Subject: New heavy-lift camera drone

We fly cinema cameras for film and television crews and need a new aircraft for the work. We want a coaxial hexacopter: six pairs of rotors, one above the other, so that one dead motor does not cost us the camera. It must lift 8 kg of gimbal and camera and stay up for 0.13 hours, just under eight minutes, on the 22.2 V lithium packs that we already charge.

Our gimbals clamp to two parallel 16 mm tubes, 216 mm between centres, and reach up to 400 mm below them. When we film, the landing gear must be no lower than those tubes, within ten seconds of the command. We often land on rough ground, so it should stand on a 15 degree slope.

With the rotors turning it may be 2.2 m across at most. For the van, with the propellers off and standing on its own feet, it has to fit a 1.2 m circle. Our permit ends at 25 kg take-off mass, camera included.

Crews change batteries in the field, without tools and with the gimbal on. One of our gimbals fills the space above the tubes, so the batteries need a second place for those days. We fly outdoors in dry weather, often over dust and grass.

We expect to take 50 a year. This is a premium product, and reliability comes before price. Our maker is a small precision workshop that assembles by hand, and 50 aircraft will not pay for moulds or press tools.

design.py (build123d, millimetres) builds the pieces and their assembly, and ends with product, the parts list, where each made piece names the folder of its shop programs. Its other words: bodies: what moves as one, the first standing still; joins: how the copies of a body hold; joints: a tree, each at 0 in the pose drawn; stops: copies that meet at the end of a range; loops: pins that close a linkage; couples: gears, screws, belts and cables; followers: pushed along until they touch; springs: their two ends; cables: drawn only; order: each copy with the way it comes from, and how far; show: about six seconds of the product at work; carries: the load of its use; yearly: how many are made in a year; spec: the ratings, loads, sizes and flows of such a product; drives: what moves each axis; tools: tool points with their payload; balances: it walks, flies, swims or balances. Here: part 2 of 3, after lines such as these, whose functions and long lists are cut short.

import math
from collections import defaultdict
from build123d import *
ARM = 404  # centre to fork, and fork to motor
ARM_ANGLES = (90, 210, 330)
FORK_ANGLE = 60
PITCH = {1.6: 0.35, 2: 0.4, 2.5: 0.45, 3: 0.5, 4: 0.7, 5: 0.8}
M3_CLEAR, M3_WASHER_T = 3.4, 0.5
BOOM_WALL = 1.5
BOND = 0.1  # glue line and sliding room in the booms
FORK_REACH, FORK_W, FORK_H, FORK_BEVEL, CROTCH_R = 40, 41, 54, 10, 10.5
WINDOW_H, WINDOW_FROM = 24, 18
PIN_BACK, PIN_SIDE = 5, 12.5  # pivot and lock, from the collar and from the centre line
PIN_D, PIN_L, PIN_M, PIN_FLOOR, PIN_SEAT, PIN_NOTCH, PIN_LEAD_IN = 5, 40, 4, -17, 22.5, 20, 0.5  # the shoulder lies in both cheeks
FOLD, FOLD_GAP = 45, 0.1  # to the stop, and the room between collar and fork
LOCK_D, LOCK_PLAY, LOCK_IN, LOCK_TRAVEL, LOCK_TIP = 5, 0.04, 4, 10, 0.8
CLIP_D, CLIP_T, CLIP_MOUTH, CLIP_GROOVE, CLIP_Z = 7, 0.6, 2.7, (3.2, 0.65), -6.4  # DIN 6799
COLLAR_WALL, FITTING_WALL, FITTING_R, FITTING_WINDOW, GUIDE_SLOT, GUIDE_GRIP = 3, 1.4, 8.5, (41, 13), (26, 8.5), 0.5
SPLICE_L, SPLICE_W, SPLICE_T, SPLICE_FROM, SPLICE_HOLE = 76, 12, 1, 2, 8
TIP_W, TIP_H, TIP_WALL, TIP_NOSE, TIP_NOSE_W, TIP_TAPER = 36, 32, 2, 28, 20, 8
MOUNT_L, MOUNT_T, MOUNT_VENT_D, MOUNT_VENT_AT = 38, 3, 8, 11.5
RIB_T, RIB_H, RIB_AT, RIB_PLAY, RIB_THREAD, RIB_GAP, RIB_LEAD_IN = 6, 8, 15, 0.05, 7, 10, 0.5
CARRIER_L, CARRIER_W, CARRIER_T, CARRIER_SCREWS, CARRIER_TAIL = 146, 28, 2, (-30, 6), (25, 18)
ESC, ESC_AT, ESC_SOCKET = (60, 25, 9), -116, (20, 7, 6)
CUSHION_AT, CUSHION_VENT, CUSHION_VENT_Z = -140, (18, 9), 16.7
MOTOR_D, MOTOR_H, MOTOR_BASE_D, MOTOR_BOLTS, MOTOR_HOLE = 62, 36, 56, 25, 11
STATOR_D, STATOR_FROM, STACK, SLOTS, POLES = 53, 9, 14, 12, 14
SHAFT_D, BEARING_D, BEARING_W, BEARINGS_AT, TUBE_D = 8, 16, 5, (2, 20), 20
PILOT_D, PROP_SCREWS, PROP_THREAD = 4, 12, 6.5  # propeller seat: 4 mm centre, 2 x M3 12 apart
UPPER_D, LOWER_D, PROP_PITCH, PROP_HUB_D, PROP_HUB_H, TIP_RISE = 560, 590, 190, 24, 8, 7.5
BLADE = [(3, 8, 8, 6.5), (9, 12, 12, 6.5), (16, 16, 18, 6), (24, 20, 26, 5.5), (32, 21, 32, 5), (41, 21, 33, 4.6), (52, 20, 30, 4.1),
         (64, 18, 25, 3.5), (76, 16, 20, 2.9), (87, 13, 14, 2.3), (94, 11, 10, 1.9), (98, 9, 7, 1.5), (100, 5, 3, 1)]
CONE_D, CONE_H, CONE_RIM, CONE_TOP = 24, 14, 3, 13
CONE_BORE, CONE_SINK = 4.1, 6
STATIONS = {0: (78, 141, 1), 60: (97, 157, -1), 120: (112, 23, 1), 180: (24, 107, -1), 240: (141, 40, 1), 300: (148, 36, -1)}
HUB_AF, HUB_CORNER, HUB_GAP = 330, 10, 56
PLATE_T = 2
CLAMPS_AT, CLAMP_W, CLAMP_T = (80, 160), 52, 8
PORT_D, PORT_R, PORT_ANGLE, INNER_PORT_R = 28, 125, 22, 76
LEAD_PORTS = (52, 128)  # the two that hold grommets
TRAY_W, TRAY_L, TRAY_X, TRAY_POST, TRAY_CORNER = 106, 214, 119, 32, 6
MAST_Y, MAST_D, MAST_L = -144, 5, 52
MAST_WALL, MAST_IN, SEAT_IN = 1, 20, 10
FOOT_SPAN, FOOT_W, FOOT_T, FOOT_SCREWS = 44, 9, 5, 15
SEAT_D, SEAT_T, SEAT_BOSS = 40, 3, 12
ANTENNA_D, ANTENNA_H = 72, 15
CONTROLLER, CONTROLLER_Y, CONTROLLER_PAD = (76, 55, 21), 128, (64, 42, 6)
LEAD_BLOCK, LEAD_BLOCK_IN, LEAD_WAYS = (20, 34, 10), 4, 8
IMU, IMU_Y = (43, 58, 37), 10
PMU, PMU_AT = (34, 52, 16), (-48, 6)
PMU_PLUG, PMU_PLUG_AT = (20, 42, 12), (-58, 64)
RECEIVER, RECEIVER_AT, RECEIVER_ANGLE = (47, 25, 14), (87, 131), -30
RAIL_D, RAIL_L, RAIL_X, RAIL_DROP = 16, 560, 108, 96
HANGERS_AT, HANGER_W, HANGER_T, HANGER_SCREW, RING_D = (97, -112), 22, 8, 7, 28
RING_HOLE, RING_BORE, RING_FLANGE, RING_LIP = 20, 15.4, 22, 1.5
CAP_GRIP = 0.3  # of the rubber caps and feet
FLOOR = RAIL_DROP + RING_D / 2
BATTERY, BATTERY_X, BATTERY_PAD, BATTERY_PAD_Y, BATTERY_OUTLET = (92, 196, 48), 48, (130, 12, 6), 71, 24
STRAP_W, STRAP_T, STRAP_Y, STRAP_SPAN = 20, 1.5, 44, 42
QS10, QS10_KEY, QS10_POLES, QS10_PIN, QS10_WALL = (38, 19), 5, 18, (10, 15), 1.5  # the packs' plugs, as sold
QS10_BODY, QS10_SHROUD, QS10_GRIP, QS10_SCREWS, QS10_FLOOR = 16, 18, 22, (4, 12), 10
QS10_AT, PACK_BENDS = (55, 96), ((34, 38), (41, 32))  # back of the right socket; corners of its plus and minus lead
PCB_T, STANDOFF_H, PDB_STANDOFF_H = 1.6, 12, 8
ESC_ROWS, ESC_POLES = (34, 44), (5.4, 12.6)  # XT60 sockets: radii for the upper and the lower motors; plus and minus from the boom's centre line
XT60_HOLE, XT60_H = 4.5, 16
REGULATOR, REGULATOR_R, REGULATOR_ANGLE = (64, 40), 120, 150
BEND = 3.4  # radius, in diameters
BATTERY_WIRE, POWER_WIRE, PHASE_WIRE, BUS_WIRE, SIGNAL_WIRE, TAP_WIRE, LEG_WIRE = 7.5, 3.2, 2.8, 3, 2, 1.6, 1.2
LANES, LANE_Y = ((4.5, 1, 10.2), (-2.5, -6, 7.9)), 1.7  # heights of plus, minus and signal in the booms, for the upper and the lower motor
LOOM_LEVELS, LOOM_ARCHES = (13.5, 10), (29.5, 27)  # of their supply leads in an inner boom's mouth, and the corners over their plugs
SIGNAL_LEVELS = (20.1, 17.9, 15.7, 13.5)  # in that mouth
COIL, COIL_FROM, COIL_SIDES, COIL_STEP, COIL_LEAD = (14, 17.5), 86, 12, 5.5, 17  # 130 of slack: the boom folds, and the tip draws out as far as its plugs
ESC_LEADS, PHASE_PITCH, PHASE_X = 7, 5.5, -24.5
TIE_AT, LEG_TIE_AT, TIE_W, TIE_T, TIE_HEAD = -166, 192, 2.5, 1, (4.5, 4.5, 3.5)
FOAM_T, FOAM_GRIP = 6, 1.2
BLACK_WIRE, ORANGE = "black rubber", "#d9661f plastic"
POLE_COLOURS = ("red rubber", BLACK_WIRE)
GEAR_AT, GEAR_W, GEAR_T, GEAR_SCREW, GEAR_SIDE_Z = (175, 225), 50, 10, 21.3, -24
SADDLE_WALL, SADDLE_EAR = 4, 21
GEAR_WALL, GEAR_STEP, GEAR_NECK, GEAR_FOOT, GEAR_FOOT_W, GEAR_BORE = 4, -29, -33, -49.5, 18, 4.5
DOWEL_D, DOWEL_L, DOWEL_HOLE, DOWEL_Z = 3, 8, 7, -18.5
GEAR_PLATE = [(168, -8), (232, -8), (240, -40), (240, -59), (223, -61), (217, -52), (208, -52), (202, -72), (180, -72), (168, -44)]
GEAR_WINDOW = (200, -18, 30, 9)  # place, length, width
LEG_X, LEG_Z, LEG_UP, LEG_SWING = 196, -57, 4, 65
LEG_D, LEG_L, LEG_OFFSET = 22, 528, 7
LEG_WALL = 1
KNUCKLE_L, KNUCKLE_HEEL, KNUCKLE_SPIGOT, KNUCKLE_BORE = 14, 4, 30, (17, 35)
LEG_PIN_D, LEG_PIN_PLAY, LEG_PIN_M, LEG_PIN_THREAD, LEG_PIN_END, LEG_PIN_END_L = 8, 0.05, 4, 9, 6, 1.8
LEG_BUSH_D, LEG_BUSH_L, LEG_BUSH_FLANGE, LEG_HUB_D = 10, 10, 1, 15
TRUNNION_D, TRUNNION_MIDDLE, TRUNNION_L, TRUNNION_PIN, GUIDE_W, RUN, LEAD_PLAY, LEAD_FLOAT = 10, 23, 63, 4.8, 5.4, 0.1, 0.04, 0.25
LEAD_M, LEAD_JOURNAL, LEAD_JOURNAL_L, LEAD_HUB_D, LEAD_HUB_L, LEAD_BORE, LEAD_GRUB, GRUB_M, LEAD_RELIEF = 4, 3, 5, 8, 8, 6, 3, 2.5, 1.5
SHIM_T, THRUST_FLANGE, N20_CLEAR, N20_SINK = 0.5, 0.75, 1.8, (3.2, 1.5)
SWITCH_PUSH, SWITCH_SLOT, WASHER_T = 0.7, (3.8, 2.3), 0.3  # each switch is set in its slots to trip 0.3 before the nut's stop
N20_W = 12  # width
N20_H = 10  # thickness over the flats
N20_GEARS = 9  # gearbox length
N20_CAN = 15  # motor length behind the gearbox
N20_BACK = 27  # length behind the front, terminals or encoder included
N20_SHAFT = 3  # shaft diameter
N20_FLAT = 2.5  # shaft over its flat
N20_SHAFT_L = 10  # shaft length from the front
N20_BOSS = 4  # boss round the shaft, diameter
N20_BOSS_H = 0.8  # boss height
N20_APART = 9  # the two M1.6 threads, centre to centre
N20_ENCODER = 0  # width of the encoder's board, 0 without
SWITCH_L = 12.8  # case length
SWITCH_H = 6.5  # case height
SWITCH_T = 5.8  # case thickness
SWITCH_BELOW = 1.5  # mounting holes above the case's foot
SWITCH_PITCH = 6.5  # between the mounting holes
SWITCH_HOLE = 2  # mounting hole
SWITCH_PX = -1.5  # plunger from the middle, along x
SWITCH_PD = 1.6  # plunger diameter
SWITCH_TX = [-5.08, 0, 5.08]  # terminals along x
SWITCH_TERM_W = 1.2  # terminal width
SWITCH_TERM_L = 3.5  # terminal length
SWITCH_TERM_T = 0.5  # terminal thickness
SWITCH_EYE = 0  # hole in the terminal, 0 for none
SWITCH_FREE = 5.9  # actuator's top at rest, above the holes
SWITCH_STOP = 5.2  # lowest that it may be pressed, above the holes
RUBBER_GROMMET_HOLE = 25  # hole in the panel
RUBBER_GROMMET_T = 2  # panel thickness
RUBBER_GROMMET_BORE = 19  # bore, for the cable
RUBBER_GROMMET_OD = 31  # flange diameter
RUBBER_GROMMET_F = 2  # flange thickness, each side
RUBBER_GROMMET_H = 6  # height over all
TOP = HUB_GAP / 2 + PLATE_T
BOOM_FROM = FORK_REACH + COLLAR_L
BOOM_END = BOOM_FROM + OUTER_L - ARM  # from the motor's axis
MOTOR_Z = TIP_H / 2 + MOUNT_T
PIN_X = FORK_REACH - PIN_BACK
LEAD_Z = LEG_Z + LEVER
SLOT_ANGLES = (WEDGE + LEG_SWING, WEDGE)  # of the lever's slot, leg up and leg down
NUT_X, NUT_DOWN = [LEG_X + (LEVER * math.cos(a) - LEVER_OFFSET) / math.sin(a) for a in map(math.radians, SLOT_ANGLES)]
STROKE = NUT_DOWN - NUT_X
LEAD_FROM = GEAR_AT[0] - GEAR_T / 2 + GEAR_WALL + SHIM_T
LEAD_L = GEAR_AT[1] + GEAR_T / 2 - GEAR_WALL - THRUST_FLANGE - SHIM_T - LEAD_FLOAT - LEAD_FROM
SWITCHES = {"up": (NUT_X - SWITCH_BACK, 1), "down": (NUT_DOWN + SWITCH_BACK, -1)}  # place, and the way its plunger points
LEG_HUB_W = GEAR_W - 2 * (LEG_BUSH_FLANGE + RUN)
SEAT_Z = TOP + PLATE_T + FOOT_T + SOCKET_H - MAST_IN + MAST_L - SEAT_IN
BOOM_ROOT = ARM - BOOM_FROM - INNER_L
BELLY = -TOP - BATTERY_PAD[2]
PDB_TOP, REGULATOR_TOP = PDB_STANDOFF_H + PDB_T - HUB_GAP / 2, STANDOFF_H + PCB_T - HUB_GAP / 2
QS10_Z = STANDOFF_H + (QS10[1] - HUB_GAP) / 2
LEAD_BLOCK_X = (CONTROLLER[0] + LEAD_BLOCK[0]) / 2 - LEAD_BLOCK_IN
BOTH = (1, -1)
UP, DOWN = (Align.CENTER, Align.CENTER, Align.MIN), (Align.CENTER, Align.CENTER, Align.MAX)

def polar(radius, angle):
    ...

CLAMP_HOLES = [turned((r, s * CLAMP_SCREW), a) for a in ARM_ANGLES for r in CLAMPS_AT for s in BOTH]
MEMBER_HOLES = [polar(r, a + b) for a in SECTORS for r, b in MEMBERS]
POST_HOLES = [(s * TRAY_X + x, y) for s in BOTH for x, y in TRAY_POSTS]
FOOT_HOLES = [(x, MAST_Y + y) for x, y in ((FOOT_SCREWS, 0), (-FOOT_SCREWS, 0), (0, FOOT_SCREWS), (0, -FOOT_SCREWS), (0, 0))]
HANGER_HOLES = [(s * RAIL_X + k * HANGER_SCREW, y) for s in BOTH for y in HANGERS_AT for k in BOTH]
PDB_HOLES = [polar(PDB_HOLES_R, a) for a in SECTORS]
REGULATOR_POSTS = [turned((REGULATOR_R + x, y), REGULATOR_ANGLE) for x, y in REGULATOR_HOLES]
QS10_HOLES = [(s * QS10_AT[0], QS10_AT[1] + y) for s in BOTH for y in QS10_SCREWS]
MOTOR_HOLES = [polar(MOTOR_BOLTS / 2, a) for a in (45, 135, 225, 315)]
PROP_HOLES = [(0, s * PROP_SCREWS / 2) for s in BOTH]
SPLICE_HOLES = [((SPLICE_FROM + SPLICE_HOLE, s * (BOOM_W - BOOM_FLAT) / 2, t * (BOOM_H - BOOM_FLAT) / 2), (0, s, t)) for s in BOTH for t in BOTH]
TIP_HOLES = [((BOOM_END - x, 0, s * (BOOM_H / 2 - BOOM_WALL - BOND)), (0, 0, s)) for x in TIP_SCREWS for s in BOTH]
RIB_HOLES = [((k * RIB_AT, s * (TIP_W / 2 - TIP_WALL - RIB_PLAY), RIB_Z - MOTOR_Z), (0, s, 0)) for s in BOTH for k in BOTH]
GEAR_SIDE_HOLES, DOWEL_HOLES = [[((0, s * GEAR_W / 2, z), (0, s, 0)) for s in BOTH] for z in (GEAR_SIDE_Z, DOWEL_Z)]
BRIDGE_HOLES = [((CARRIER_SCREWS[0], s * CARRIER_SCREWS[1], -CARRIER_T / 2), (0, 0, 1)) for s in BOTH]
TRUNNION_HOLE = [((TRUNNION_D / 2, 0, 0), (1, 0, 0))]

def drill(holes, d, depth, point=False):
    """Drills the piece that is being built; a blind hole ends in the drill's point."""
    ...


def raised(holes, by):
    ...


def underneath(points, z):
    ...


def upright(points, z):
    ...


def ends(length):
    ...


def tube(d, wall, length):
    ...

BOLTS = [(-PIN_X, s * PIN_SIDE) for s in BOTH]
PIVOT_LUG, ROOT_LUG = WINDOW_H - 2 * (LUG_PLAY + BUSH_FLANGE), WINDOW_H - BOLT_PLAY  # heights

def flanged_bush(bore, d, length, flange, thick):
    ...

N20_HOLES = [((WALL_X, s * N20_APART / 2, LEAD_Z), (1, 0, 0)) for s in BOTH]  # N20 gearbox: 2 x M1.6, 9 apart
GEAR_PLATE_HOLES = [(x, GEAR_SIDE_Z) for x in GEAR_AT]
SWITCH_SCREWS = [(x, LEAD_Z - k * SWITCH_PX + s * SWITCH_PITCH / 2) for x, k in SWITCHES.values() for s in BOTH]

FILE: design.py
def make_trunnion_nut():
    with BuildPart() as nut:
        Cylinder(TRUNNION_PIN / 2, TRUNNION_L)
        Cylinder(TRUNNION_D / 2, TRUNNION_MIDDLE)
        chamfer(nut.edges().filter_by(GeomType.CIRCLE).filter_by(lambda e: e.radius > TRUNNION_PIN / 2 + 1 or abs(e.center().Z) > TRUNNION_MIDDLE), 0.3)
        drill(TRUNNION_HOLE, LEAD_M, TRUNNION_D)
    return nut.part


# ---------------------------------------------------------------- bought parts

def make_motor_base():
    with BuildPart() as base:
        with BuildSketch():
            Circle(MOTOR_BASE_D / 2)
            with Locations(*[polar(21, a) for a in (0, 60, 120, 240, 300)]):
                Circle(4.5, mode=Mode.SUBTRACT)
        extrude(amount=4)
        Cylinder(MOTOR_BOLTS / 2 + 3.5, 6, align=UP)
        Cylinder(TUBE_D / 2, BEARINGS_AT[1] + BEARING_W, align=UP)
        Hole(BEARING_D / 2 - 1.5)
        Cylinder(BEARING_D / 2, BEARINGS_AT[0] + BEARING_W, align=UP, mode=Mode.SUBTRACT)
        drill(upright([(0, 0)], BEARINGS_AT[1] + BEARING_W), BEARING_D, BEARING_W)
        drill(upright(MOTOR_HOLES, 6), 3, 6)
    return base.part


def make_motor_stator():
    with BuildPart() as stator:
        with BuildSketch(Plane.XY.offset(STATOR_FROM)):
            Circle(STATOR_D / 2)
            Circle(STATOR_D / 2 - 1.5, mode=Mode.SUBTRACT)
            with PolarLocations(STATOR_D / 2, SLOTS, 180 / SLOTS):
                Rectangle(6, 2, mode=Mode.SUBTRACT)
            with PolarLocations(STATOR_D / 2 - 7, SLOTS):
                Rectangle(13, 4)
            Circle(TUBE_D / 2 + 4)
            Circle(TUBE_D / 2, mode=Mode.SUBTRACT)
        extrude(amount=STACK)
        with PolarLocations(STATOR_D / 2 - 6.5, SLOTS):
            with Locations((0, 0, STATOR_FROM + STACK / 2)):
                Box(9, 7.5, STACK + 4)  # coils
    return stator.part


def make_motor_bearing():
    return tube(BEARING_D, (BEARING_D - SHAFT_D) / 2, BEARING_W)


def make_motor_bell():
    r, rim, top, roof = MOTOR_D / 2, 6, 26, 31
    with BuildPart() as bell:
        with BuildSketch(Plane.XZ):
            Polygon((r - 2, rim), (r, rim), (r, top), (r - 2, top + 2), (12, roof), (10, roof + 1), (10, MOTOR_H), (0, MOTOR_H),
                    (0, top - 0.9), (5, top - 0.9), (5, top + 1), (r - 5, top), (r - 2, top - 1), align=None)
        revolve(axis=Axis.Z)
        with BuildSketch(Plane.XY.offset(top - 1)):
            with PolarLocations(19.5, 6):
                RectangleRounded(11, 11, 4)
        extrude(amount=roof - top + 2, mode=Mode.SUBTRACT)  # air windows
        with PolarLocations(STATOR_D / 2 + 1.8, POLES):
            with Locations((0, 0, STATOR_FROM + STACK / 2)):
                Box(2.8, 9, STACK)  # magnets
        with Locations((0, 0, 0.5)):
            Cylinder(SHAFT_D / 2 - 0.02, top, align=UP)
        with Locations((0, 0, 1)):
            Cylinder(5, BEARINGS_AT[0] - 1.1, align=UP)  # circlip
        with Locations((0, 0, MOTOR_H)):
            Cylinder(PILOT_D / 2, PROP_HUB_H + CONE_H - 1, align=UP)
        drill(upright(PROP_HOLES, MOTOR_H), 3, PROP_THREAD)
    return bell.part


def blade_section(r, radius, lead, trail, thick, hand):
    """A cambered section at radius r, leading towards +y if hand is 1."""
    twist = math.atan(PROP_PITCH / (2 * math.pi * r)) if r > 90 else math.atan(PROP_PITCH / (2 * math.pi * 90)) * min(1, (r - 8) / 45)
    chord, rise = lead + trail, TIP_RISE * (r / radius) ** 2

    def point(u, side):
        height = side * (thick * 1.3 * math.sqrt(u) * (1 - u) + 0.2 * u) + 0.12 * chord * u * (1 - u) * min(1, r / 90)
        y = lead - u * chord
        return Vector(r, hand * y, rise + y * math.tan(twist) + height)

    shares = (0.03, 0.12, 0.3, 0.55, 0.8, 1)
    skin = [point(u, 1) for u in shares[::-1]] + [point(0, 0)] + [point(u, -1) for u in shares]
    return Face(Wire([Edge.make_spline(skin, parameters=list(range(len(skin)))), Edge.make_line(skin[-1], skin[0])]))


def propeller(d, hand):
    sections = [blade_section(share * d / 200, d / 2, *sizes, hand) for share, *sizes in BLADE]
    with BuildPart() as prop:
        blade = loft(sections, mode=Mode.PRIVATE)
        with PolarLocations(0, 2):
            add(blade)
        Cylinder(PROP_HUB_D / 2 + 1, PROP_HUB_H)
        Hole(CONE_BORE / 2)
        with Locations(*PROP_HOLES):
            Hole(M3_CLEAR / 2)
    return prop.part


def make_upper_propeller_ccw():
    return propeller(UPPER_D, 1)


def make_upper_propeller_cw():
    return propeller(UPPER_D, -1)


def make_lower_propeller_ccw():
    return propeller(LOWER_D, 1)


def make_lower_propeller_cw():
    return propeller(LOWER_D, -1)


def case(size, corner, edge):
    with BuildPart() as box:
        with BuildSketch():
            RectangleRounded(*size[:2], corner)
        extrude(amount=size[2])
        fillet(box.faces().sort_by(Axis.Z)[-1].edges(), edge)
    return box.part


def keyed(width, height, key):
    """A plug's section: two corners of one end are cut off."""
    with BuildSketch() as section:
        Rectangle(width, height)
        chamfer(section.vertices().group_by(Axis.X)[-1], key)
    return section.sketch


def make_speed_controller():
    with BuildPart() as unit:
        add(case(ESC, 3, 2))
        for s in BOTH:  # sockets for the motor's plug, and for that of supply and signal
            extrude(Plane((s * (ESC[0] / 2 - 2), 0, ESC[2] / 2), x_dir=(0, 1, 0), z_dir=(s, 0, 0)) * keyed(*ESC_SOCKET[:2], 1.5), ESC_SOCKET[2] + 2)
    return unit.part


def make_flight_controller():
    with BuildPart() as unit:
        add(case(CONTROLLER, 7, 2))
        with Locations((0, 0, CONTROLLER[2])):
            Box(38, 32, 1, align=DOWN, mode=Mode.SUBTRACT)
            with GridLocations(54, 0, 2, 1):
                Box(2, 38, 0.6, align=DOWN, mode=Mode.SUBTRACT)
        with Locations(*[(s * LEAD_BLOCK_X, 0, CONTROLLER[2] / 2) for s in BOTH]):
            Box(*LEAD_BLOCK[:2], LEAD_BLOCK[2] - 0.04, mode=Mode.SUBTRACT)  # sockets, which grip the plugs
    return unit.part


def make_controller_lid():
    """The plastic window over the flight controller's radio."""
    with BuildPart() as lid:
        Box(38, 32, 1, align=DOWN)
    return lid.part


def make_lead_block():
    with BuildPart() as plugs:
        Box(*LEAD_BLOCK)
        with Locations((0, 0, LEAD_BLOCK[2] / 2)):
            with GridLocations(0, LEAD_BLOCK[1] / LEAD_WAYS, 1, LEAD_WAYS - 1):
                Box(LEAD_BLOCK[0], 0.6, 1, mode=Mode.SUBTRACT)
    return plugs.part


def make_inertial_unit():
    return case(IMU, 4, 1.5)


def make_power_module():
    return case(PMU, 3, 1.5)


def make_receiver():
    return case(RECEIVER, 3, 1.5)


def make_power_plug():
    with BuildPart() as plug:
        add(case(PMU_PLUG, 1.5, 1))
        with Locations((0, 0, PMU_PLUG[2])):
            with GridLocations(0, 6, 1, 5):
                Box(PMU_PLUG[0], 0.8, 1, mode=Mode.SUBTRACT)
    return plug.part


def make_antenna():
    with BuildPart() as puck:
        Cylinder(ANTENNA_D / 2, ANTENNA_H, align=UP)
        fillet(puck.edges().sort_by(Axis.Z)[-1], 8)
        fillet(puck.edges().sort_by(Axis.Z)[0], 3)
    return puck.part


def make_battery():
    with BuildPart() as pack:
        Box(*BATTERY, align=DOWN)
        fillet(pack.edges().filter_by(Axis.Y), 3)
    return pack.part


def make_battery_strap():
    """Round the pack, and up over the bottom plate between two slots."""
    near, far, over = BATTERY_X - BATTERY[0] / 2, BATTERY_X + BATTERY[0] / 2, PLATE_T - TOP
    inside = [(near, BELLY - BATTERY[2]), (far, BELLY - BATTERY[2]), (far, BELLY), (STRAP_SPAN + STRAP_T + 0.5, BELLY), (STRAP_SPAN + STRAP_T + 0.5, over), (near, over)]
    with BuildPart() as strap:
        with BuildSketch(Plane.XZ):
            loop = Polygon(*inside, align=None)
            offset(amount=STRAP_T)
            add(loop, mode=Mode.SUBTRACT)
        extrude(amount=STRAP_W / 2, both=True)
    return strap.part


def qs10_section(inset=0):
    return keyed(QS10[0] - 2 * inset, QS10[1] - 2 * inset, QS10_KEY - inset * (2 - math.sqrt(2)))


def make_battery_socket():
    """The aircraft's half: its pins lie sunk in a shroud."""
    with BuildPart() as socket:
        extrude(qs10_section(), QS10_BODY + QS10_SHROUD)
        extrude(Plane.XY.offset(QS10_BODY) * qs10_section(QS10_WALL), QS10_SHROUD, mode=Mode.SUBTRACT)
        with Locations((QS10_POLES / 2, 0, QS10_BODY), (-QS10_POLES / 2, 0, QS10_BODY)):
            Cylinder(QS10_PIN[0] / 2, QS10_PIN[1], align=UP)
        holes = [((0, -QS10[1] / 2, z), (0, -1, 0)) for z in QS10_SCREWS]
        drill(holes, M3_CLEAR, QS10[1])
        drill(holes, 6, QS10[1] - QS10_FLOOR)
    return socket.part


def make_battery_plug():
    """The pack's half: its live contacts lie deep in the housing."""
    with BuildPart() as plug:
        extrude(qs10_section(), QS10_GRIP)
        extrude(qs10_section(QS10_WALL + RUN), 0.5 - QS10_SHROUD)
        chamfer(plug.faces().sort_by(Axis.Z)[0].edges(), 0.8)
        drill(underneath([(s * QS10_POLES / 2, 0) for s in BOTH], -QS10_SHROUD), QS10_PIN[0], QS10_PIN[1] + 1)
    return plug.part


def standoff(height):
    with BuildPart() as piece:
        with BuildSketch():
            RegularPolygon(2.75, 6, major_radius=False)
        extrude(amount=height)
        Hole(1.5)
    return piece.part


def cable_tie(corners, head):
    with BuildPart() as tie:
        with BuildSketch(Plane.YZ):
            loop = Polygon(*corners, align=None)
            offset(amount=TIE_T)
            add(loop, mode=Mode.SUBTRACT)
        extrude(amount=TIE_W / 2, both=True)
        with Locations(head):
            Box(*TIE_HEAD, align=UP)
    return tie.part


def make_carrier_tie():
    """Closed round the carrier and the six leads that lie on it."""
    top, side = (CARRIER_T + ESC[2] + POWER_WIRE) / 2, ESC_LEADS + POWER_WIRE / 2
    half = [(side, -top), (CARRIER_TAIL[1] / 2, -CARRIER_T / 2), (CARRIER_TAIL[1] / 2, CARRIER_T / 2), (side, top)]
    return cable_tie(half + [(-y, -z) for y, z in half], Pos(0, 0, top))


STRIP = (GEAR_WINDOW[1] + GEAR_WINDOW[3] / 2, GEAR_PLATE[0][1])  # of a gear plate, over its window


def make_leg_tie():
    """Closed round that strip and the six wires that lie on it."""
    inner, outer = GEAR_W / 2, GEAR_W / 2 + PLATE_T + 2.2 * LEG_WIRE
    return cable_tie([(inner, STRIP[0]), (outer, STRIP[0]), (outer, STRIP[1]), (inner, STRIP[1])], Pos(0, inner, sum(STRIP) / 2) * Rot(90, 0, 0))


def make_rail_cap():
    with BuildPart() as cap:
        with Locations((0, 0, 2)):
            Cylinder(RAIL_D / 2 + 1.2, 22, align=DOWN)
        fillet(cap.edges().sort_by(Axis.Z)[-1], 2)
        Cylinder(RAIL_D / 2 - CAP_GRIP, 20, align=DOWN, mode=Mode.SUBTRACT)
    return cap.part


def make_leg_foot():
    with BuildPart() as foot:
        Cylinder(LEG_D / 2, 5, align=UP)
        fillet(foot.edges().sort_by(Axis.Z)[-1], 2.5)
        Cylinder(LEG_D / 2 - LEG_WALL + CAP_GRIP, 14, align=DOWN)
        chamfer(foot.edges().sort_by(Axis.Z)[0], 1)
        Cylinder(LEG_D / 2 - 4, 14, align=DOWN, mode=Mode.SUBTRACT)
    return foot.part


def make_n20_motor():
    end = -N20_GEARS - N20_CAN
    top = Align.CENTER, Align.CENTER, Align.MAX
    with BuildPart() as motor:
        Box(N20_W, N20_H, 1.5, align=top)  # front plate
        with Locations((0, 0, -N20_GEARS + 1)):
            Box(N20_W, N20_H, 1, align=top)
        with Locations((N20_W / 2 - 1.1, 1.1 - N20_H / 2, -0.5), (1.1 - N20_W / 2, N20_H / 2 - 1.1, -0.5)):
            Cylinder(1, N20_GEARS - 1, align=top)  # posts between the plates
        with Locations((-1.8, -1.8, 0.8 - N20_GEARS)):
            Cylinder(2.9, 3.2, align=(Align.CENTER, Align.CENTER, Align.MIN))  # a middle gear
        Cylinder(N20_BOSS / 2, N20_BOSS_H, align=(Align.CENTER, Align.CENTER, Align.MIN))
        Cylinder(N20_SHAFT / 2 + 0.03, 4, mode=Mode.SUBTRACT)
        with Locations((-N20_APART / 2, 0, 0), (N20_APART / 2, 0, 0)):
            Cylinder(0.8, 4, mode=Mode.SUBTRACT)
        with BuildSketch(Plane.XY.offset(-N20_GEARS)):
            Circle(N20_W / 2)
            Rectangle(N20_W + 1, N20_H, mode=Mode.INTERSECT)
        extrude(amount=-N20_CAN)
        with Locations((0, 0, end)):
            Cylinder(2.5, 1, align=top)  # rear bearing
        with Locations((-4, 0, end), (4, 0, end)):
            Box(0.4, 1.8, 3, align=top)  # terminals
        if N20_ENCODER:
            with Locations((0, 0, end - 2)):
                Box(N20_ENCODER, N20_H, 1, align=top)
                Cylinder(0.5, 4, align=top)
            with Locations((0, 0, -N20_BACK)):
                Cylinder(3.8, 3, align=(Align.CENTER, Align.CENTER, Align.MIN))  # magnet on the motor's rear shaft
    return motor.part


def make_n20_shaft():
    with BuildPart() as shaft:
        with Locations((0, 0, -4.5)):
            Cylinder(N20_SHAFT / 2, N20_SHAFT_L + 4.5, align=(Align.CENTER, Align.CENTER, Align.MIN))
        with Locations((0, N20_FLAT - N20_SHAFT / 2, N20_BOSS_H + 0.2)):
            Box(N20_SHAFT, N20_SHAFT, N20_SHAFT_L, align=(Align.CENTER, Align.MIN, Align.MIN), mode=Mode.SUBTRACT)
        with BuildSketch(Plane.XY.offset(-4.5)):
            Circle(3.3)
            with PolarLocations(3.5, 22):
                Rectangle(0.9, 0.5)  # teeth of the last gear
        extrude(amount=2.8)
    return shaft.part


def make_switch_case():
    top = SWITCH_H - SWITCH_BELOW
    with BuildPart() as case:
        with Locations((0, top - SWITCH_H / 2, SWITCH_T / 2)):
            Box(SWITCH_L, SWITCH_H, SWITCH_T)
        chamfer(case.edges().filter_by(Axis.Z), 0.4)
        with Locations((-SWITCH_PITCH / 2, 0, SWITCH_T / 2), (SWITCH_PITCH / 2, 0, SWITCH_T / 2)):
            Cylinder(SWITCH_HOLE / 2, SWITCH_T, mode=Mode.SUBTRACT)
        with Locations(Location((SWITCH_PX, top - 1, SWITCH_T / 2), (90, 0, 0))):
            Cylinder(SWITCH_PD / 2 + 0.05, 2.4, mode=Mode.SUBTRACT)  # the plunger's guide
        with BuildSketch(Plane.XY.offset(SWITCH_T - 1.2)):
            with Locations((0, top - SWITCH_H / 2)):
                Rectangle(SWITCH_L, SWITCH_H)
                Rectangle(SWITCH_L - 0.4, SWITCH_H - 0.4, mode=Mode.SUBTRACT)
        extrude(amount=0.15, mode=Mode.SUBTRACT)  # joint of case and cover
    return case.part


def make_switch_plunger():
    foot = SWITCH_H - SWITCH_BELOW - 1.2
    with BuildPart() as plunger:
        with Locations(Location((SWITCH_PX, (SWITCH_FREE + foot) / 2, SWITCH_T / 2), (90, 0, 0))):
            Cylinder(SWITCH_PD / 2, SWITCH_FREE - foot)
        fillet(plunger.edges().group_by(Axis.Y)[-1], SWITCH_PD / 5)
    return plunger.part


def make_switch_terminals():
    with BuildPart() as tabs:
        with Locations(*[(x, -SWITCH_BELOW - SWITCH_TERM_L / 2, SWITCH_T / 2) for x in SWITCH_TX]):
            Box(SWITCH_TERM_T, SWITCH_TERM_L, SWITCH_TERM_W)
        if SWITCH_EYE:
            with Locations(*[Location((x, -SWITCH_BELOW - SWITCH_TERM_L + 2.2, SWITCH_T / 2), (0, 90, 0)) for x in SWITCH_TX]):
                Cylinder(SWITCH_EYE / 2, 2, mode=Mode.SUBTRACT)
    return tabs.part


def make_rail_ring():
    with BuildPart() as ring:
        with Locations(*[(0, 0, s * (HANGER_T + RING_LIP) / 2) for s in BOTH]):
            Cylinder(RING_FLANGE / 2, RING_LIP)
        fillet(ring.edges().filter_by(lambda e: abs(e.center().Z) > HANGER_T / 2 + RING_LIP - 0.1), RING_LIP / 2)
        Cylinder(RING_HOLE / 2, HANGER_T)
        Hole(RING_BORE / 2)
    return ring.part


def make_port_grommet():
    with BuildPart() as grommet:
        with Locations((0, 0, RUBBER_GROMMET_F / 2), (0, 0, -RUBBER_GROMMET_T - RUBBER_GROMMET_F / 2)):
            Cylinder(RUBBER_GROMMET_OD / 2, RUBBER_GROMMET_F)
        fillet(grommet.edges(), 0.4 * RUBBER_GROMMET_F)
        with Locations((0, 0, -RUBBER_GROMMET_T / 2)):
            Cylinder(RUBBER_GROMMET_HOLE / 2, RUBBER_GROMMET_T)  # the groove that the panel sits in
        with Locations((0, 0, RUBBER_GROMMET_F)):
            Cylinder(RUBBER_GROMMET_BORE / 2, RUBBER_GROMMET_H, align=DOWN, mode=Mode.SUBTRACT)
        fillet(grommet.edges().filter_by(GeomType.CIRCLE).filter_by(lambda e: abs(e.radius - RUBBER_GROMMET_BORE / 2) < 0.01), 0.2 * RUBBER_GROMMET_F)
    return grommet.part


def make_leg_bush():
    return flanged_bush(LEG_PIN_D, LEG_BUSH_D, LEG_BUSH_L - LEG_BUSH_FLANGE, LEG_HUB_D, LEG_BUSH_FLANGE)


def make_thrust_bush():
    return flanged_bush(LEAD_JOURNAL, GEAR_BORE, 5 - THRUST_FLANGE, 7.5, THRUST_FLANGE)


def make_switch_washer():
    return tube(5, 1.4, WASHER_T)


def make_clamp_washer():
    return tube(7, 1.9, M3_WASHER_T)


def make_dowel():
    with BuildPart() as dowel:
        Cylinder(DOWEL_D / 2, DOWEL_L, align=UP)
        chamfer(dowel.edges().filter_by(GeomType.CIRCLE), 0.3)
    return dowel.part


def make_lock_clip():
    with BuildPart() as clip:
        with BuildSketch():
            Circle(CLIP_D / 2)
            Circle(CLIP_GROOVE[0] / 2, mode=Mode.SUBTRACT)
            Rectangle(CLIP_D, CLIP_MOUTH, align=(Align.MAX, Align.CENTER), mode=Mode.SUBTRACT)
        extrude(amount=CLIP_T)
    return clip.part


def make_shim():
    return tube(6, 1.47, SHIM_T)


def key_socket(across, top, depth):
    with BuildSketch(Plane.XY.offset(top)) as hexagon:
        RegularPolygon(across / 2, 6, major_radius=False)
    extrude(hexagon.sketch, -depth, mode=Mode.SUBTRACT)


def make_pivot_screw():
    with BuildPart() as screw:
        Cylinder(PIN_M / 2, 8, align=DOWN)
        Cylinder(PIN_D / 2 - 0.015, PIN_L, align=UP)
        with Locations((0, 0, PIN_L)):
            Cylinder(4.5, 4, align=UP)
        chamfer(screw.edges().sort_by(Axis.Z)[-1], 0.4)
        key_socket(2.5, PIN_L + 4, 2)
    return screw.part


def cap_screw(d, length):
    head, key = {1.6: (3, 1.5), 2: (3.8, 1.5), 3: (5.5, 2.5), 5: (8.5, 4)}[d]
    with BuildPart() as screw:
        Cylinder(d / 2, length, align=DOWN)
        Cylinder(head / 2, d, align=UP)
        key_socket(key, d, d / 2)
    return screw.part


def button_screw(d, length):
    head, high, key = {3: (5.7, 1.65, 2), 4: (7.6, 2.2, 2.5)}[d]
    with BuildPart() as screw:
        with BuildSketch(Plane.XZ):
            with BuildLine():
                Polyline((0.4 * d, high), (0, high), (0, -length), (d / 2, -length), (d / 2, 0), (head / 2, 0), (head / 2, d / 12))
                RadiusArc((head / 2, d / 12), (0.4 * d, high), -0.6 * head)
            make_face()
        revolve(axis=Axis.Z)
        key_socket(key, high, d / 3)
    return screw.part


def make_grub_screw():
    with BuildPart() as screw:
        Cylinder(1.25, 3, align=DOWN)
        chamfer(screw.edges().sort_by(Axis.Z)[0], 0.3)
        key_socket(1.3, 0, 1.2)
    return screw.part


def make_switch_nut():
    with BuildPart() as nut:
        with BuildSketch():
            RegularPolygon(2, 6, major_radius=False)
        extrude(amount=1.6)
        Hole(1)
    return nut.part


# ---------------------------------------------------------------- places, in the order of assembly

places, bodies, parked = defaultdict(list), defaultdict(list, frame=[]), {}
order, joins, joints, stops, loops, couples, followers, drives, springs = [], [], [], [], [], [], [], [], []
HUB = Pos(0, 0, FLOOR)
RECEIVER_PLACE = HUB * Pos(*RECEIVER_AT, TOP) * Rot(0, 0, RECEIVER_ANGLE)
X, Y, Z, BELOW = (1, 0, 0), (0, 1, 0), (0, 0, 1), (0, 0, -1)
LEVELS = {1: "upper", -1: "lower"}
SHORT, SCREW, LONG = "Screw M3x6, thread lock", "Screw M3x8, thread lock", "Screw M3x16, thread lock"


def spot(frame, *point):
    return [round(v, 3) for v in (frame * Pos(*point)).position]


def way(frame, direction):
    return [round(v, 5) for v in ((frame * Pos(*direction)).position - frame.position).normalized()]


def facing(at, out, x_dir=None):
    return Location(Plane(at, x_dir=x_dir, z_dir=out))


def copy(piece, place, body="frame"):
    places[piece].append(place)
    bodies[body].append(f"{piece}-{len(places[piece])}")
    return bodies[body][-1]


def put(steps, copies, frame, side, travel, **more):
    steps.append({"put": copies, "from": way(frame, side), "travel": travel, **more})
    return copies


def fit(steps, piece, place, side=Z, travel=40, body="frame"):
    """One copy, which comes from that side of its own frame."""
    return put(steps, [copy(piece, place, body)], place, side, travel)[0]


def screws(steps, piece, frame, holes, body="frame", travel=20):
    """Screws at holes of that frame; those that point the same way go in one step."""
    for out in dict.fromkeys(out for _, out in holes):
        put(steps, [copy(piece, frame * facing(at, out), body) for at, o in holes if o == out], frame, out, travel)


def tie(steps, piece, place, held, body="frame"):
    steps.append({"put": [copy(piece, place, body)], "in_place": "tied"})
    joins.append([*steps[-1]["put"], held, "tie"])


def group(name, first):
    order.append({"group": name, "steps": [{"put": first}]})
    return order[-1]["steps"]


def socket_place(s):
    return HUB * facing((s * QS10_AT[0], QS10_AT[1], QS10_Z), Y, X)


def build_lower_hub():
    plate = copy("Bottom plate", HUB * Pos(0, 0, -TOP))
    order.append({"put": [plate]})
    floor = -HUB_GAP / 2
    clamps = [copy("Hub clamp", HUB * Rot(0, 0, a) * Pos(r, 0, 0) * Rot(180, 0, 0)) for a in ARM_ANGLES for r in CLAMPS_AT]
    put(order, clamps, HUB, Z, 40)
    put(order, [copy("Cross member", HUB * Pos(*p, floor)) for p in MEMBER_HOLES], HUB, Z, 60)
    screws(order, SCREW, HUB, underneath(CLAMP_HOLES[::2] + MEMBER_HOLES, -TOP))
    put(order, [copy("Short standoff", HUB * Pos(*p, floor)) for p in PDB_HOLES] + [copy("Standoff", HUB * Pos(*p, floor)) for p in REGULATOR_POSTS + QS10_HOLES], HUB, Z, 60)
    screws(order, SHORT, HUB, underneath(PDB_HOLES + REGULATOR_POSTS + QS10_HOLES, -TOP))
    # The distribution board comes with its taps and the two battery sockets soldered on; the booms' leads plug into it.
    fit(order, "Distribution board", HUB * Pos(0, 0, floor + PDB_STANDOFF_H), travel=60)
    put(order, [copy("Battery socket", socket_place(s)) for s in BOTH], HUB, Z, 60)
    fit(order, "Regulator board", HUB * Rot(0, 0, REGULATOR_ANGLE) * Pos(REGULATOR_R, 0, floor + STANDOFF_H), travel=60)
    screws(order, SHORT, HUB, upright(PDB_HOLES, PDB_TOP) + upright(REGULATOR_POSTS, REGULATOR_TOP))
    screws(order, LONG, HUB, upright(QS10_HOLES, floor + STANDOFF_H + QS10_FLOOR), travel=30)
    hangers = [HUB * Pos(s * RAIL_X, y, -TOP) for s in BOTH for y in HANGERS_AT]
    names = put(order, [copy("Rail hanger", h) for h in hangers], HUB, BELOW, 20)
    screws(order, SCREW, HUB, upright(HANGER_HOLES, floor))
    for name, h in zip(names, hangers):
        joins.append([fit(order, "Rail ring", h * facing((0, 0, TOP - RAIL_DROP), (0, -1, 0)), travel=15), name, "snap"])


def build_boom(name, piece, end_piece, branch, side, body):
    """A boom with its fitting and straps; branch is the fork's frame along it, and side that of its pivot, 0 if it has none."""
    root = branch * Pos(FORK_REACH, 0, 0) * Rot(180 * (side < 0), 0, 0)
    fitting = copy(end_piece, root, body)
    steps = group(name, [fitting])
    for s in BOTH if side else ():
        joins.append([fit(steps, "Fold bush", root * facing((-PIN_BACK, PIN_SIDE, s * PIVOT_LUG / 2), (0, 0, s)), travel=25, body=body), fitting, "press"])
    joins.append([fit(steps, "Lead guide", root * facing((COLLAR_WALL, 0, 0), X, Y), body=body), fitting, "press"])
    tube_copy = fit(steps, piece, branch * Pos(BOOM_FROM, 0, 0), X, 30, body)
    joins.append([tube_copy, fitting, "glue"])
    for at, out in SPLICE_HOLES:
        joins.append([fit(steps, "Splice strap", root * facing(at, out, X), travel=10, body=body), tube_copy, "glue"])
    screws(steps, "Strap screw, thread lock", root, raised(SPLICE_HOLES, SPLICE_T), body)
    return fitting, tube_copy

def build_lock(name, branch, side, fork):
    """A sprung pin, captive between its knob and its clip; +x of its frame points out of the fork's side window."""
    axis = branch * Pos(PIN_X, -side * PIN_SIDE, 0) * Rot(0, 0, -side * 90)
    spring = fit(order, "Lock spring", axis * Pos(0, 0, CLIP_Z + CLIP_T), X, 20)
    pin = fit(order, "Lock pin", axis, BELOW, 60, name)
    joins.append([fit(order, "Lock clip", axis * Pos(0, 0, CLIP_Z), X, 20, name), pin, "snap"])
    knob = fit(order, "Lock knob, thread lock", axis * Pos(0, 0, PIN_SEAT), Z, 15, name)
    joints.append({"name": name, "type": "slide", "on": "frame", "moves": name, "at": spot(axis, 0, 0, 0), "axis": [0, 0, 1], "range": [0, LOCK_TRAVEL]})
    stops.extend({"joint": name, "at": at, "between": [part, fork]} for at, part in ((0, knob), (LOCK_TRAVEL, pin)))
    springs.append({"copy": spring, "from": ["frame", spot(axis, 0, 0, WINDOW_H / 2)], "to": [name, spot(axis, 0, 0, CLIP_Z + CLIP_T)]})
    return pin


def build_motor(name, tip, s, heading, body):
    """Motor and mount for the upper (s = 1) or lower side of a tip; heading turns the bell to its propeller."""
    seat = tip * facing((0, 0, s * MOTOR_Z), (0, 0, s), X)
    base, stator = copy("Motor base", seat, body), copy("Motor stator", seat, body)
    bell_place = Pos(*seat.position) * Rot(0, 0, heading) * Rot(90 - 90 * s, 0, 0)
    bell = copy("Motor bell", bell_place, name)
    steps = group(name + " motor", [base, stator, bell] + [copy("Motor bearing", seat * Pos(0, 0, z), body) for z in BEARINGS_AT])
    fit(steps, "Motor mount", seat, BELOW, 10, body)
    screws(steps, "Motor screw, thread lock", seat, underneath(MOTOR_HOLES, -MOUNT_T), body)
    return stator, bell, bell_place


def build_tip(n, tip, body):
    """The motors are fitted and plugged in on the bench, where the speed controllers' sockets lie open; then the tip goes into its boom."""
    steps = group(f"tip {n}", [copy("Tip block", tip, body)])
    carrier = fit(steps, "Controller carrier", tip * Pos(CARRIER_SCREWS[0], 0, -CARRIER_T / 2), (-1, 0, 0), 60, body)
    screws(steps, SHORT, tip, raised(BRIDGE_HOLES, CARRIER_T), body)
    units = [fit(steps, "Speed controller", tip * facing((ESC_AT, 0, s * CARRIER_T / 2), (0, 0, s), X), travel=25, body=body) for s in BOTH]
    joins.extend([unit, carrier, "glue"] for unit in units)  # heat-conducting tape
    joins.append([fit(steps, "Controller cushion", tip * facing((CUSHION_AT, 0, 0), X, Y), BELOW, 45, body), units[0], "glue"])
    for s, level in LEVELS.items():
        seat = tip * facing((0, 0, s * MOTOR_Z), (0, 0, s), X)
        put(steps, [f"@{level} rotor {n} motor"], seat, Z, 30)
        screws(steps, SCREW, seat, raised(RIB_HOLES, TIP_WALL + RIB_PLAY), body)
    tie(steps, "Carrier tie", tip * Pos(TIE_AT, 0, 0), carrier, body)
    put(order, [f"@tip {n}"], tip, X, 120)
    screws(order, SHORT, tip, raised(TIP_HOLES, BOOM_WALL + BOND), body)


def build_arms():
    rotors = []
    for k, a in enumerate(ARM_ANGLES):
        centre = HUB * Rot(0, 0, a) * Pos(ARM, 0, 0)
        _, inner = build_boom(f"inner boom {k + 1}", "Inner boom", "Root fitting", centre * Rot(0, 0, 180), 0, "frame")
        mouth = HUB * Rot(0, 0, a) * facing((BOOM_ROOT, 0, 0), X, Y)
        joins.append([fit(order[-1]["steps"], "Loom grommet", mouth, BELOW, 10), inner, "press"])
        put(order, [f"@inner boom {k + 1}"], HUB, Z, 70)
        joins.extend([f"Hub clamp-{2 * k + i}", inner, "clamp"] for i in (1, 2, 7, 8))
        fork = fit(order, "Fork", centre, X, 30)
        screws(order, "Fork bolt, thread lock", centre, upright(BOLTS, PIN_SEAT), travel=55)
        for side, end_piece in zip(BOTH, ("Left fold fitting", "Right fold fitting")):
            bearing = (a + side * FORK_ANGLE // 2) % 360
            n = bearing // 60 + 1
            arm, lock, fold = f"outer arm {n}", f"lock {n}", f"fold {n}"
            branch = centre * Rot(0, 0, side * FORK_ANGLE)
            fitting, _ = build_boom(f"outer boom {n}", "Outer boom", end_piece, branch, side, arm)
            put(order, [f"@outer boom {n}"], branch, X, 30)
            fit(order, "Pivot screw, thread lock", branch * Pos(PIN_X, side * PIN_SIDE, PIN_FLOOR), travel=55)
            pin = build_lock(lock, branch, side, fork)
            tip = branch * Pos(ARM, 0, 0)
            *headings, hand = STATIONS[bearing]
            clear = {lock: LOCK_TRAVEL}
            joints.append({"name": fold, "type": "hinge", "on": "frame", "moves": arm, "at": spot(branch, PIN_X, side * PIN_SIDE, 0), "axis": [0, 0, side],
                           "range": [0, FOLD], "after": clear, "holds_by": [pin, fitting]})
            stops.extend({"joint": fold, "at": at, "between": [fitting, fork]} for at in (0, FOLD))
            for (s, level), heading in zip(LEVELS.items(), headings):
                name = f"{level} rotor {n}"
                stator, bell, bell_place = build_motor(name, tip, s, heading, arm)
                joints.append({"name": name, "type": "hinge", "on": arm, "moves": name, "at": spot(tip, 0, 0, s * MOTOR_Z), "axis": [0, 0, s * hand]})
                drives.append({"joint": name, "by": [stator, bell], "rated": 0.9, "peak": 1.25, "speed": 27600})  # full throttle under its propeller: 4,600 rpm, 33 A
                rotors.append((name, f"{level.title()} propeller {'CCW' if s * hand > 0 else 'CW'}", bell_place, s))
                parked[name] = (a + side * (FORK_ANGLE - FOLD) - heading) * s * hand % 180
                # Before a boom folds, its blades are turned along it, and those next door away from it.
                clear[name] = (a + side * FORK_ANGLE - heading) * s * hand % 180
                other = (bearing + side * 60) % 360
                clear[f"{level} rotor {other // 60 + 1}"] = (a + side * 35 - STATIONS[other][s < 0]) * s * STATIONS[other][2] % 180
            build_tip(n, tip, arm)
    return rotors


def build_upper_hub():
    put(order, [copy("Hub clamp", HUB * Rot(0, 0, a) * Pos(r, 0, 0)) for a in ARM_ANGLES for r in CLAMPS_AT], HUB, Z, 40)
    steps = group("top deck", [copy("Top plate", HUB * Pos(0, 0, HUB_GAP / 2))])
    for a in LEAD_PORTS:
        joins.append([fit(steps, "Port grommet", HUB * Rot(0, 0, a) * Pos(PORT_R, 0, TOP), travel=10), "Top plate-1", "snap"])
    put(steps, [copy("Tray post", HUB * Pos(*p, TOP)) for p in POST_HOLES], HUB, Z, 10)
    screws(steps, SCREW, HUB, underneath(POST_HOLES, HUB_GAP / 2))
    fit(steps, "Antenna plate", HUB * Pos(0, 0, TOP))
    mast = HUB * Pos(0, MAST_Y, TOP + PLATE_T)
    fit(steps, "Mast foot", mast)
    socket = fit(steps, "Mast socket", mast * Pos(0, 0, FOOT_T))
    screws(steps, SCREW, HUB, underneath(FOOT_HOLES[:4], HUB_GAP / 2))
    screws(steps, LONG, HUB, underneath(FOOT_HOLES[4:], HUB_GAP / 2))
    put(order, ["@top deck"], HUB, Z, 40)
    screws(order, SCREW, HUB, upright(CLAMP_HOLES[1::2] + MEMBER_HOLES, TOP))
    seats = upright(CLAMP_HOLES[::2], TOP) + underneath(CLAMP_HOLES[1::2], -TOP)
    screws(order, "Clamp washer", HUB, seats, travel=10)
    screws(order, "Clamp screw, thread lock", HUB, raised(seats, M3_WASHER_T), travel=45)
    return socket


def build_deck(socket):
    joins.append([fit(order, "Inertial unit", HUB * Pos(0, IMU_Y, TOP)), "Top plate-1", "glue"])
    joins.append([fit(order, "Power module", HUB * Pos(*PMU_AT, TOP)), "Top plate-1", "glue"])
    joins.append([fit(order, "Power plug", HUB * Pos(*PMU_PLUG_AT, TOP)), "Top plate-1", "glue"])
    foam = fit(order, "Controller pad", HUB * Pos(0, CONTROLLER_Y - 2, TOP))
    deck = HUB * Pos(0, CONTROLLER_Y, TOP + CONTROLLER_PAD[2])
    controller, _ = put(order, [copy("Flight controller", deck), copy("Controller lid", deck * Pos(0, 0, CONTROLLER[2]))], HUB, Z, 40)
    joins.extend([[foam, "Top plate-1", "glue"], [controller, foam, "glue"]])
    for s in BOTH:
        plugs = deck * Pos(s * LEAD_BLOCK_X, 0, CONTROLLER[2] / 2)
        joins.append([fit(order, "Lead plugs", plugs, (s, 0, 0), 10), controller, "press"])
    joins.append([fit(order, "Radio receiver", RECEIVER_PLACE), "Top plate-1", "glue"])
    put(order, [copy("Battery tray", HUB * Pos(s * TRAY_X, 0, TOP + TRAY_POST)) for s in BOTH], HUB, Z, 30)
    screws(order, SCREW, HUB, upright(POST_HOLES, TOP + TRAY_POST + PLATE_T))
    mast = HUB * Pos(0, MAST_Y, SEAT_Z)
    rod = fit(order, "Mast", mast * Pos(0, 0, SEAT_IN - MAST_L))
    seat = fit(order, "Antenna seat", mast)
    joins.extend([[rod, socket, "glue"], [seat, rod, "glue"], [fit(order, "Satellite antenna", mast * Pos(0, 0, SEAT_BOSS + SEAT_T)), seat, "glue"]])


def build_switch_plate(n, arm):
    outside = GEAR_W / 2 + PLATE_T
    plate = copy("Gear plate", arm * facing((0, outside, 0), (0, -1, 0), X))
    steps = group(f"switch plate {n}", [plate])
    for (end, (x, k)), pushed in zip(SWITCHES.items(), (SWITCH_PUSH, 0)):
        name, seat = f"{end} switch {n}", arm * facing((x, outside, LEAD_Z - k * SWITCH_PX), Y, (0, 0, k))
        plunger = copy("Switch plunger", seat * Pos(0, -pushed, 0), name)
        put(steps, [copy("Limit switch", seat), copy("Switch terminals", seat), plunger], arm, Y, 12)
        joints.append({"name": name, "type": "slide", "on": "frame", "moves": name, "at": spot(seat, SWITCH_PX, SWITCH_FREE, SWITCH_T / 2),
                       "axis": way(seat, (0, -1, 0)), "range": [-pushed, SWITCH_FREE - SWITCH_STOP - pushed]})
        followers.append({"joint": name, "between": [plunger, f"Trunnion nut-{n}"], "toward": -1})
    screws(steps, "Switch screw", arm, [((x, outside + SWITCH_T, z), Y) for x, z in SWITCH_SCREWS])
    inside = [((x, GEAR_W / 2, z), (0, -1, 0)) for x, z in SWITCH_SCREWS]
    screws(steps, "Switch washer", arm, inside, travel=8)
    screws(steps, "Switch nut, thread lock", arm, raised(inside, WASHER_T), travel=8)
    tie(steps, "Leg tie", arm * Pos(LEG_TIE_AT, 0, 0), plate)
    return plate


def build_leg(n, arm):
    leg, nut, lead = f"leg {n}", f"leg nut {n}", f"leg screw {n}"
    pivot = arm * Pos(LEG_X, 0, LEG_Z) * Rot(0, -LEG_UP, 0)
    inner, outer = arm * Pos(GEAR_AT[0], 0, 0), arm * Pos(GEAR_AT[1], 0, 0) * Rot(0, 0, 180)
    knuckle = copy("Leg knuckle", pivot, leg)
    steps = group(leg, [knuckle])
    for s in BOTH:
        joins.append([fit(steps, "Leg bush", pivot * facing((0, s * LEG_HUB_W / 2, 0), (0, s, 0)), travel=15, body=leg), knuckle, "press"])
    along = pivot * facing((KNUCKLE_L, 0, -LEG_OFFSET), X)
    shank = fit(steps, "Leg", along, body=leg)
    joins.extend([[shank, knuckle, "glue"], [fit(steps, "Leg foot", along * Pos(0, 0, LEG_L), travel=20, body=leg), shank, "press"]])
    fit(steps, "Leg pin", pivot * facing((0, -GEAR_W / 2, 0), Y), travel=55)

    plate = build_switch_plate(n, arm)
    blocks = [copy("Gear block", inner)]
    steps = group(f"retract {n}", blocks[:])
    face = inner * facing((-GEAR_T / 2, 0, LEAD_Z), X, (0, -1, 0))
    motor, shaft = put(steps, [copy("Gear motor", face), copy("Gear motor shaft", face, lead)], face, BELOW, 15)
    screws(steps, "Gear motor screw, thread lock", inner, raised(N20_HOLES, -N20_SINK[1]))
    fit(steps, "Shim", face * Pos(0, 0, GEAR_WALL), travel=10, body=lead)
    axis = arm * facing((LEAD_FROM + LEAD_L, 0, LEAD_Z), (-1, 0, 0), Y)
    screw = fit(steps, "Lead screw", axis, BELOW, 10, lead)  # pushed home on its shim before the grub screw is set
    fit(steps, "Grub screw, thread lock", axis * facing((0, LEAD_HUB_D / 2, LEAD_L - LEAD_GRUB), Y), travel=6, body=lead)
    trunnion = fit(steps, "Trunnion nut", arm * facing((NUT_X, 0, LEAD_Z), Y, X), X, 50, nut)
    fit(steps, "Shim", axis * Pos(0, 0, -SHIM_T), BELOW, 10, lead)
    bush = fit(steps, "Thrust bush", axis * Pos(0, 0, -SHIM_T - LEAD_FLOAT - THRUST_FLANGE), BELOW, 10)
    blocks.append(fit(steps, "Lock block", outer, (-1, 0, 0), 25))
    joins.append([bush, blocks[1], "press"])
    for block, place in zip(blocks, (inner, outer)):
        joins.extend([fit(steps, "Dowel", place * facing(at, out), travel=10), block, "press"] for at, out in raised(DOWEL_HOLES, PLATE_T - DOWEL_L))
    slot = polar(1, SLOT_ANGLES[0])
    put(steps, [f"@{leg}"], arm, (-slot[0], 0, -slot[1]), 30)
    put(steps, [f"@switch plate {n}"], arm, Y, 15)
    fit(steps, "Gear plate", arm * facing((0, -GEAR_W / 2, 0), (0, -1, 0), X), travel=15)
    for piece, holes in ((SCREW, GEAR_PLATE_HOLES), ("Leg pin screw, thread lock", [(LEG_X, LEG_Z)])):
        screws(steps, piece, arm, [((x, s * (GEAR_W / 2 + PLATE_T), z), (0, s, 0)) for s in BOTH for x, z in holes])
    put(order, [f"@retract {n}"], arm, BELOW, 60)
    saddles = put(order, [copy("Gear saddle", p) for p in (inner, outer)], arm, Z, 40)
    screws(order, "Saddle screw, thread lock", arm, upright([(x, s * GEAR_SCREW) for x in GEAR_AT for s in BOTH], SADDLE_EAR), travel=35)
    joins.extend([c, f"Inner boom-{n}", "clamp"] for c in blocks + saddles)

    joints.append({"name": leg, "type": "hinge", "on": "frame", "moves": leg, "at": spot(pivot, 0, 0, 0), "axis": way(arm, Y), "range": [0, LEG_SWING], "lifted": True})
    joints.append({"name": nut, "type": "slide", "on": "frame", "moves": nut, "at": spot(arm, NUT_X, 0, LEAD_Z), "axis": way(arm, X), "range": [0, STROKE]})
    joints.append({"name": lead, "type": "hinge", "on": "frame", "moves": lead, "at": spot(axis, 0, 0, 0), "axis": way(arm, (-1, 0, 0))})
    loops.append({"between": [leg, nut], "type": "slot", "at": spot(arm, NUT_X, 0, LEAD_Z), "axis": way(arm, Y), "along": way(arm, (slot[0], 0, slot[1]))})
    couples.append({"follows": lead, "drive": nut, "ratio": 360 / PITCH[LEAD_M], "between": [screw, trunnion]})
    stops.extend({"joint": nut, "at": at, "between": [trunnion, plate]} for at in (0, STROKE))
    drives.append({"joint": leg, "by": [motor, shaft], "rated": 0.22, "peak": 0.9, "speed": 8})  # 16 N from the screw, on an arm of 14 at the least


def build_underside():
    for i, s in enumerate(BOTH):
        line = HUB * facing((s * RAIL_X, -RAIL_L / 2, -RAIL_DROP), Y)
        rail = fit(order, "Rail", line, BELOW, RAIL_L)
        joins.extend([rail, f"Rail ring-{2 * i + j}", "press"] for j in (1, 2))
        joins.extend([fit(order, "Rail cap", line * facing(at, out), travel=25), rail, "press"] for at, out in ends(RAIL_L))
    for s in BOTH:
        joins.append([fit(order, "Battery pad", HUB * Pos(0, s * BATTERY_PAD_Y, BELLY), BELOW, 70), "Bottom plate-1", "glue"])
    for i, s in enumerate(BOTH):
        side = HUB * Rot(0, 0, 90 - 90 * s)
        pack = fit(order, "Battery", HUB * Pos(s * BATTERY_X, 0, BELLY), (0, -1, 0), 260)
        straps = [copy("Battery strap", side * Pos(0, t * STRAP_Y, 0)) for t in BOTH]
        order.append({"put": straps, "in_place": "threaded"})
        joins.extend([strap, held, "tie"] for strap in straps for held in (pack, "Bottom plate-1"))
        joins.append([fit(order, "Battery plug", socket_place(s) * Pos(0, 0, QS10_BODY + QS10_SHROUD), travel=30), f"Battery socket-{i + 1}", "press"])


def build_propellers(rotors):
    for name, piece, bell, s in rotors:
        fit(order, piece, bell * Pos(0, 0, MOTOR_H + PROP_HUB_H / 2) * Rot(90 - 90 * s, 0, 0), (0, 0, s), 30, name)
        seat = bell * Pos(0, 0, MOTOR_H + PROP_HUB_H)
        fit(order, "Propeller cone", seat, travel=20, body=name)
        screws(order, "Propeller screw, thread lock", seat, upright(PROP_HOLES, CONE_RIM), name, 30)


build_lower_hub()
ROTORS = build_arms()
MAST_SOCKET = build_upper_hub()
for number, angle in enumerate(ARM_ANGLES, 1):
    build_leg(number, HUB * Rot(0, 0, angle))
build_deck(MAST_SOCKET)
build_underside()
build_propellers(ROTORS)


# ---------------------------------------------------------------- leads

def lead(d, finish, *corners):
    """Straight runs between corners (body, frame, x, y, z), each rounded to BEND diameters."""
    points = [Vector(spot(frame, *at)) for _, frame, *at in corners]
    runs = [(b - a).normalized() for a, b in zip(points, points[1:])]
    through = [(corners[0][0], points[0], runs[0])]
    for (body, *_), point, before, after in zip(corners[1:], points[1:], runs, runs[1:]):
        back = max(BEND * d * math.tan(math.radians(before.get_angle(after)) / 2), d)
        through += [(body, point - before * back, before), (body, point + after * back, after)]
    through.append((corners[-1][0], points[-1], runs[-1]))
    cables.append({"d": d, "finish": finish, "through": [[body, [round(v, 2) for v in at], [round(v, 4) for v in run]] for body, at, run in through]})


def on(frame, *points, body="frame"):
    return [(body, frame, *point) for point in points]


def signal_lead(s, way_number, z):
    """From the flight controller's right (s = 1) or left plugs, round and down through a port of the top plate."""
    step = way_number - (LEAD_WAYS - 1) / 2
    y, level = CONTROLLER_Y + step * LEAD_BLOCK[1] / LEAD_WAYS, TOP + CONTROLLER_PAD[2] + CONTROLLER[2] / 2
    port_x, port_y = polar(PORT_R, LEAD_PORTS[0])
    x = s * (port_x + (step if s > 0 else step + 3) * 1.1 * SIGNAL_WIRE)
    return on(HUB, (s * (LEAD_BLOCK_X + LEAD_BLOCK[0] / 2), y, level), (x, y, level), (x, port_y, level), (x, port_y, z))


def coil(bearing, sense):
    """Corners of a loose coil in an outer boom, six to a turn; the last lies at that bearing."""
    along = [0, *[COIL_LEAD + i * COIL_STEP for i in range(COIL_SIDES + 1)], 2 * COIL_LEAD + COIL_SIDES * COIL_STEP]
    round_it = [polar(1, bearing - sense * 60 * i) for i in reversed(range(len(along)))]
    return [(COIL_FROM + COIL_LEAD + 5 + x, COIL[0] * y, COIL[1] * z) for x, (y, z) in zip(along, round_it)]


def wire_rotors():
    ways = {s: iter(range(LEAD_WAYS)) for s in BOTH}
    for a, plugs in zip(ARM_ANGLES, (1, -1, 1)):
        arm, signal_levels = HUB * Rot(0, 0, a), iter(SIGNAL_LEVELS)
        for side in BOTH:
            body = f"outer arm {(a + side * FORK_ANGLE // 2) % 360 // 60 + 1}"
            branch = arm * Pos(ARM, 0, 0) * Rot(0, 0, side * FORK_ANGLE)
            tip, y = branch * Pos(ARM, 0, 0), side * LANE_Y
            turn = ARM + LANE_Y / math.tan(math.radians(FORK_ANGLE))
            for s, row, lanes, mouth, arch in zip(BOTH, ESC_ROWS, LANES, LOOM_LEVELS, LOOM_ARCHES):
                level = s * (CARRIER_T + ESC[2]) / 2

                def outward(across, high, z, end):
                    plug = ESC_AT - ESC[0] / 2 - ESC_SOCKET[2]
                    return (on(arm, (BOOM_ROOT + 2 * FOAM_T, across, high), (CLAMPS_AT[1], y, z), (turn, y, z)) + on(branch, (PIN_X - PIN_BACK, 0, z))
                            + on(branch, (BOOM_FROM, 0, z), (COIL_FROM, 0, z), *coil(s * (90 - 60 * end / ESC_LEADS), side), body=body)
                            + on(tip, (TIE_AT - COIL_LEAD / 2, end, level), (plug, end, level), body=body))

                for finish, pole, z, end in zip(POLE_COLOURS, ESC_POLES, lanes, (ESC_LEADS, -ESC_LEADS)):
                    across = side * pole
                    lead(POWER_WIRE, finish, *on(arm, (row, across, PDB_TOP + XT60_H), (row, across, arch), (BOOM_ROOT - 4, across, mouth)), *outward(across, mouth, z, s * end))
                high = next(signal_levels)
                start = signal_lead(plugs, next(ways[plugs]), high)
                lead(SIGNAL_WIRE, ORANGE, *start, *on(HUB, (start[-1][2] - plugs * 47, 40, high)), *on(arm, (ESC_ROWS[0] - 16, 0, high)), *outward(0, high, lanes[2], 0))
                for phase in (-PHASE_PITCH, 0, PHASE_PITCH):
                    low, out = s * (MOTOR_Z - (BEND + 0.5) * PHASE_WIRE), ESC_AT + ESC[0] / 2 + ESC_SOCKET[2]
                    lead(PHASE_WIRE, BLACK_WIRE, *on(tip, (out, phase, level), (out + 10, phase, level), (BOOM_END, phase, low), (PHASE_X, phase, low), (PHASE_X, phase, s * MOTOR_Z), body=body))
    return next(ways[-1])
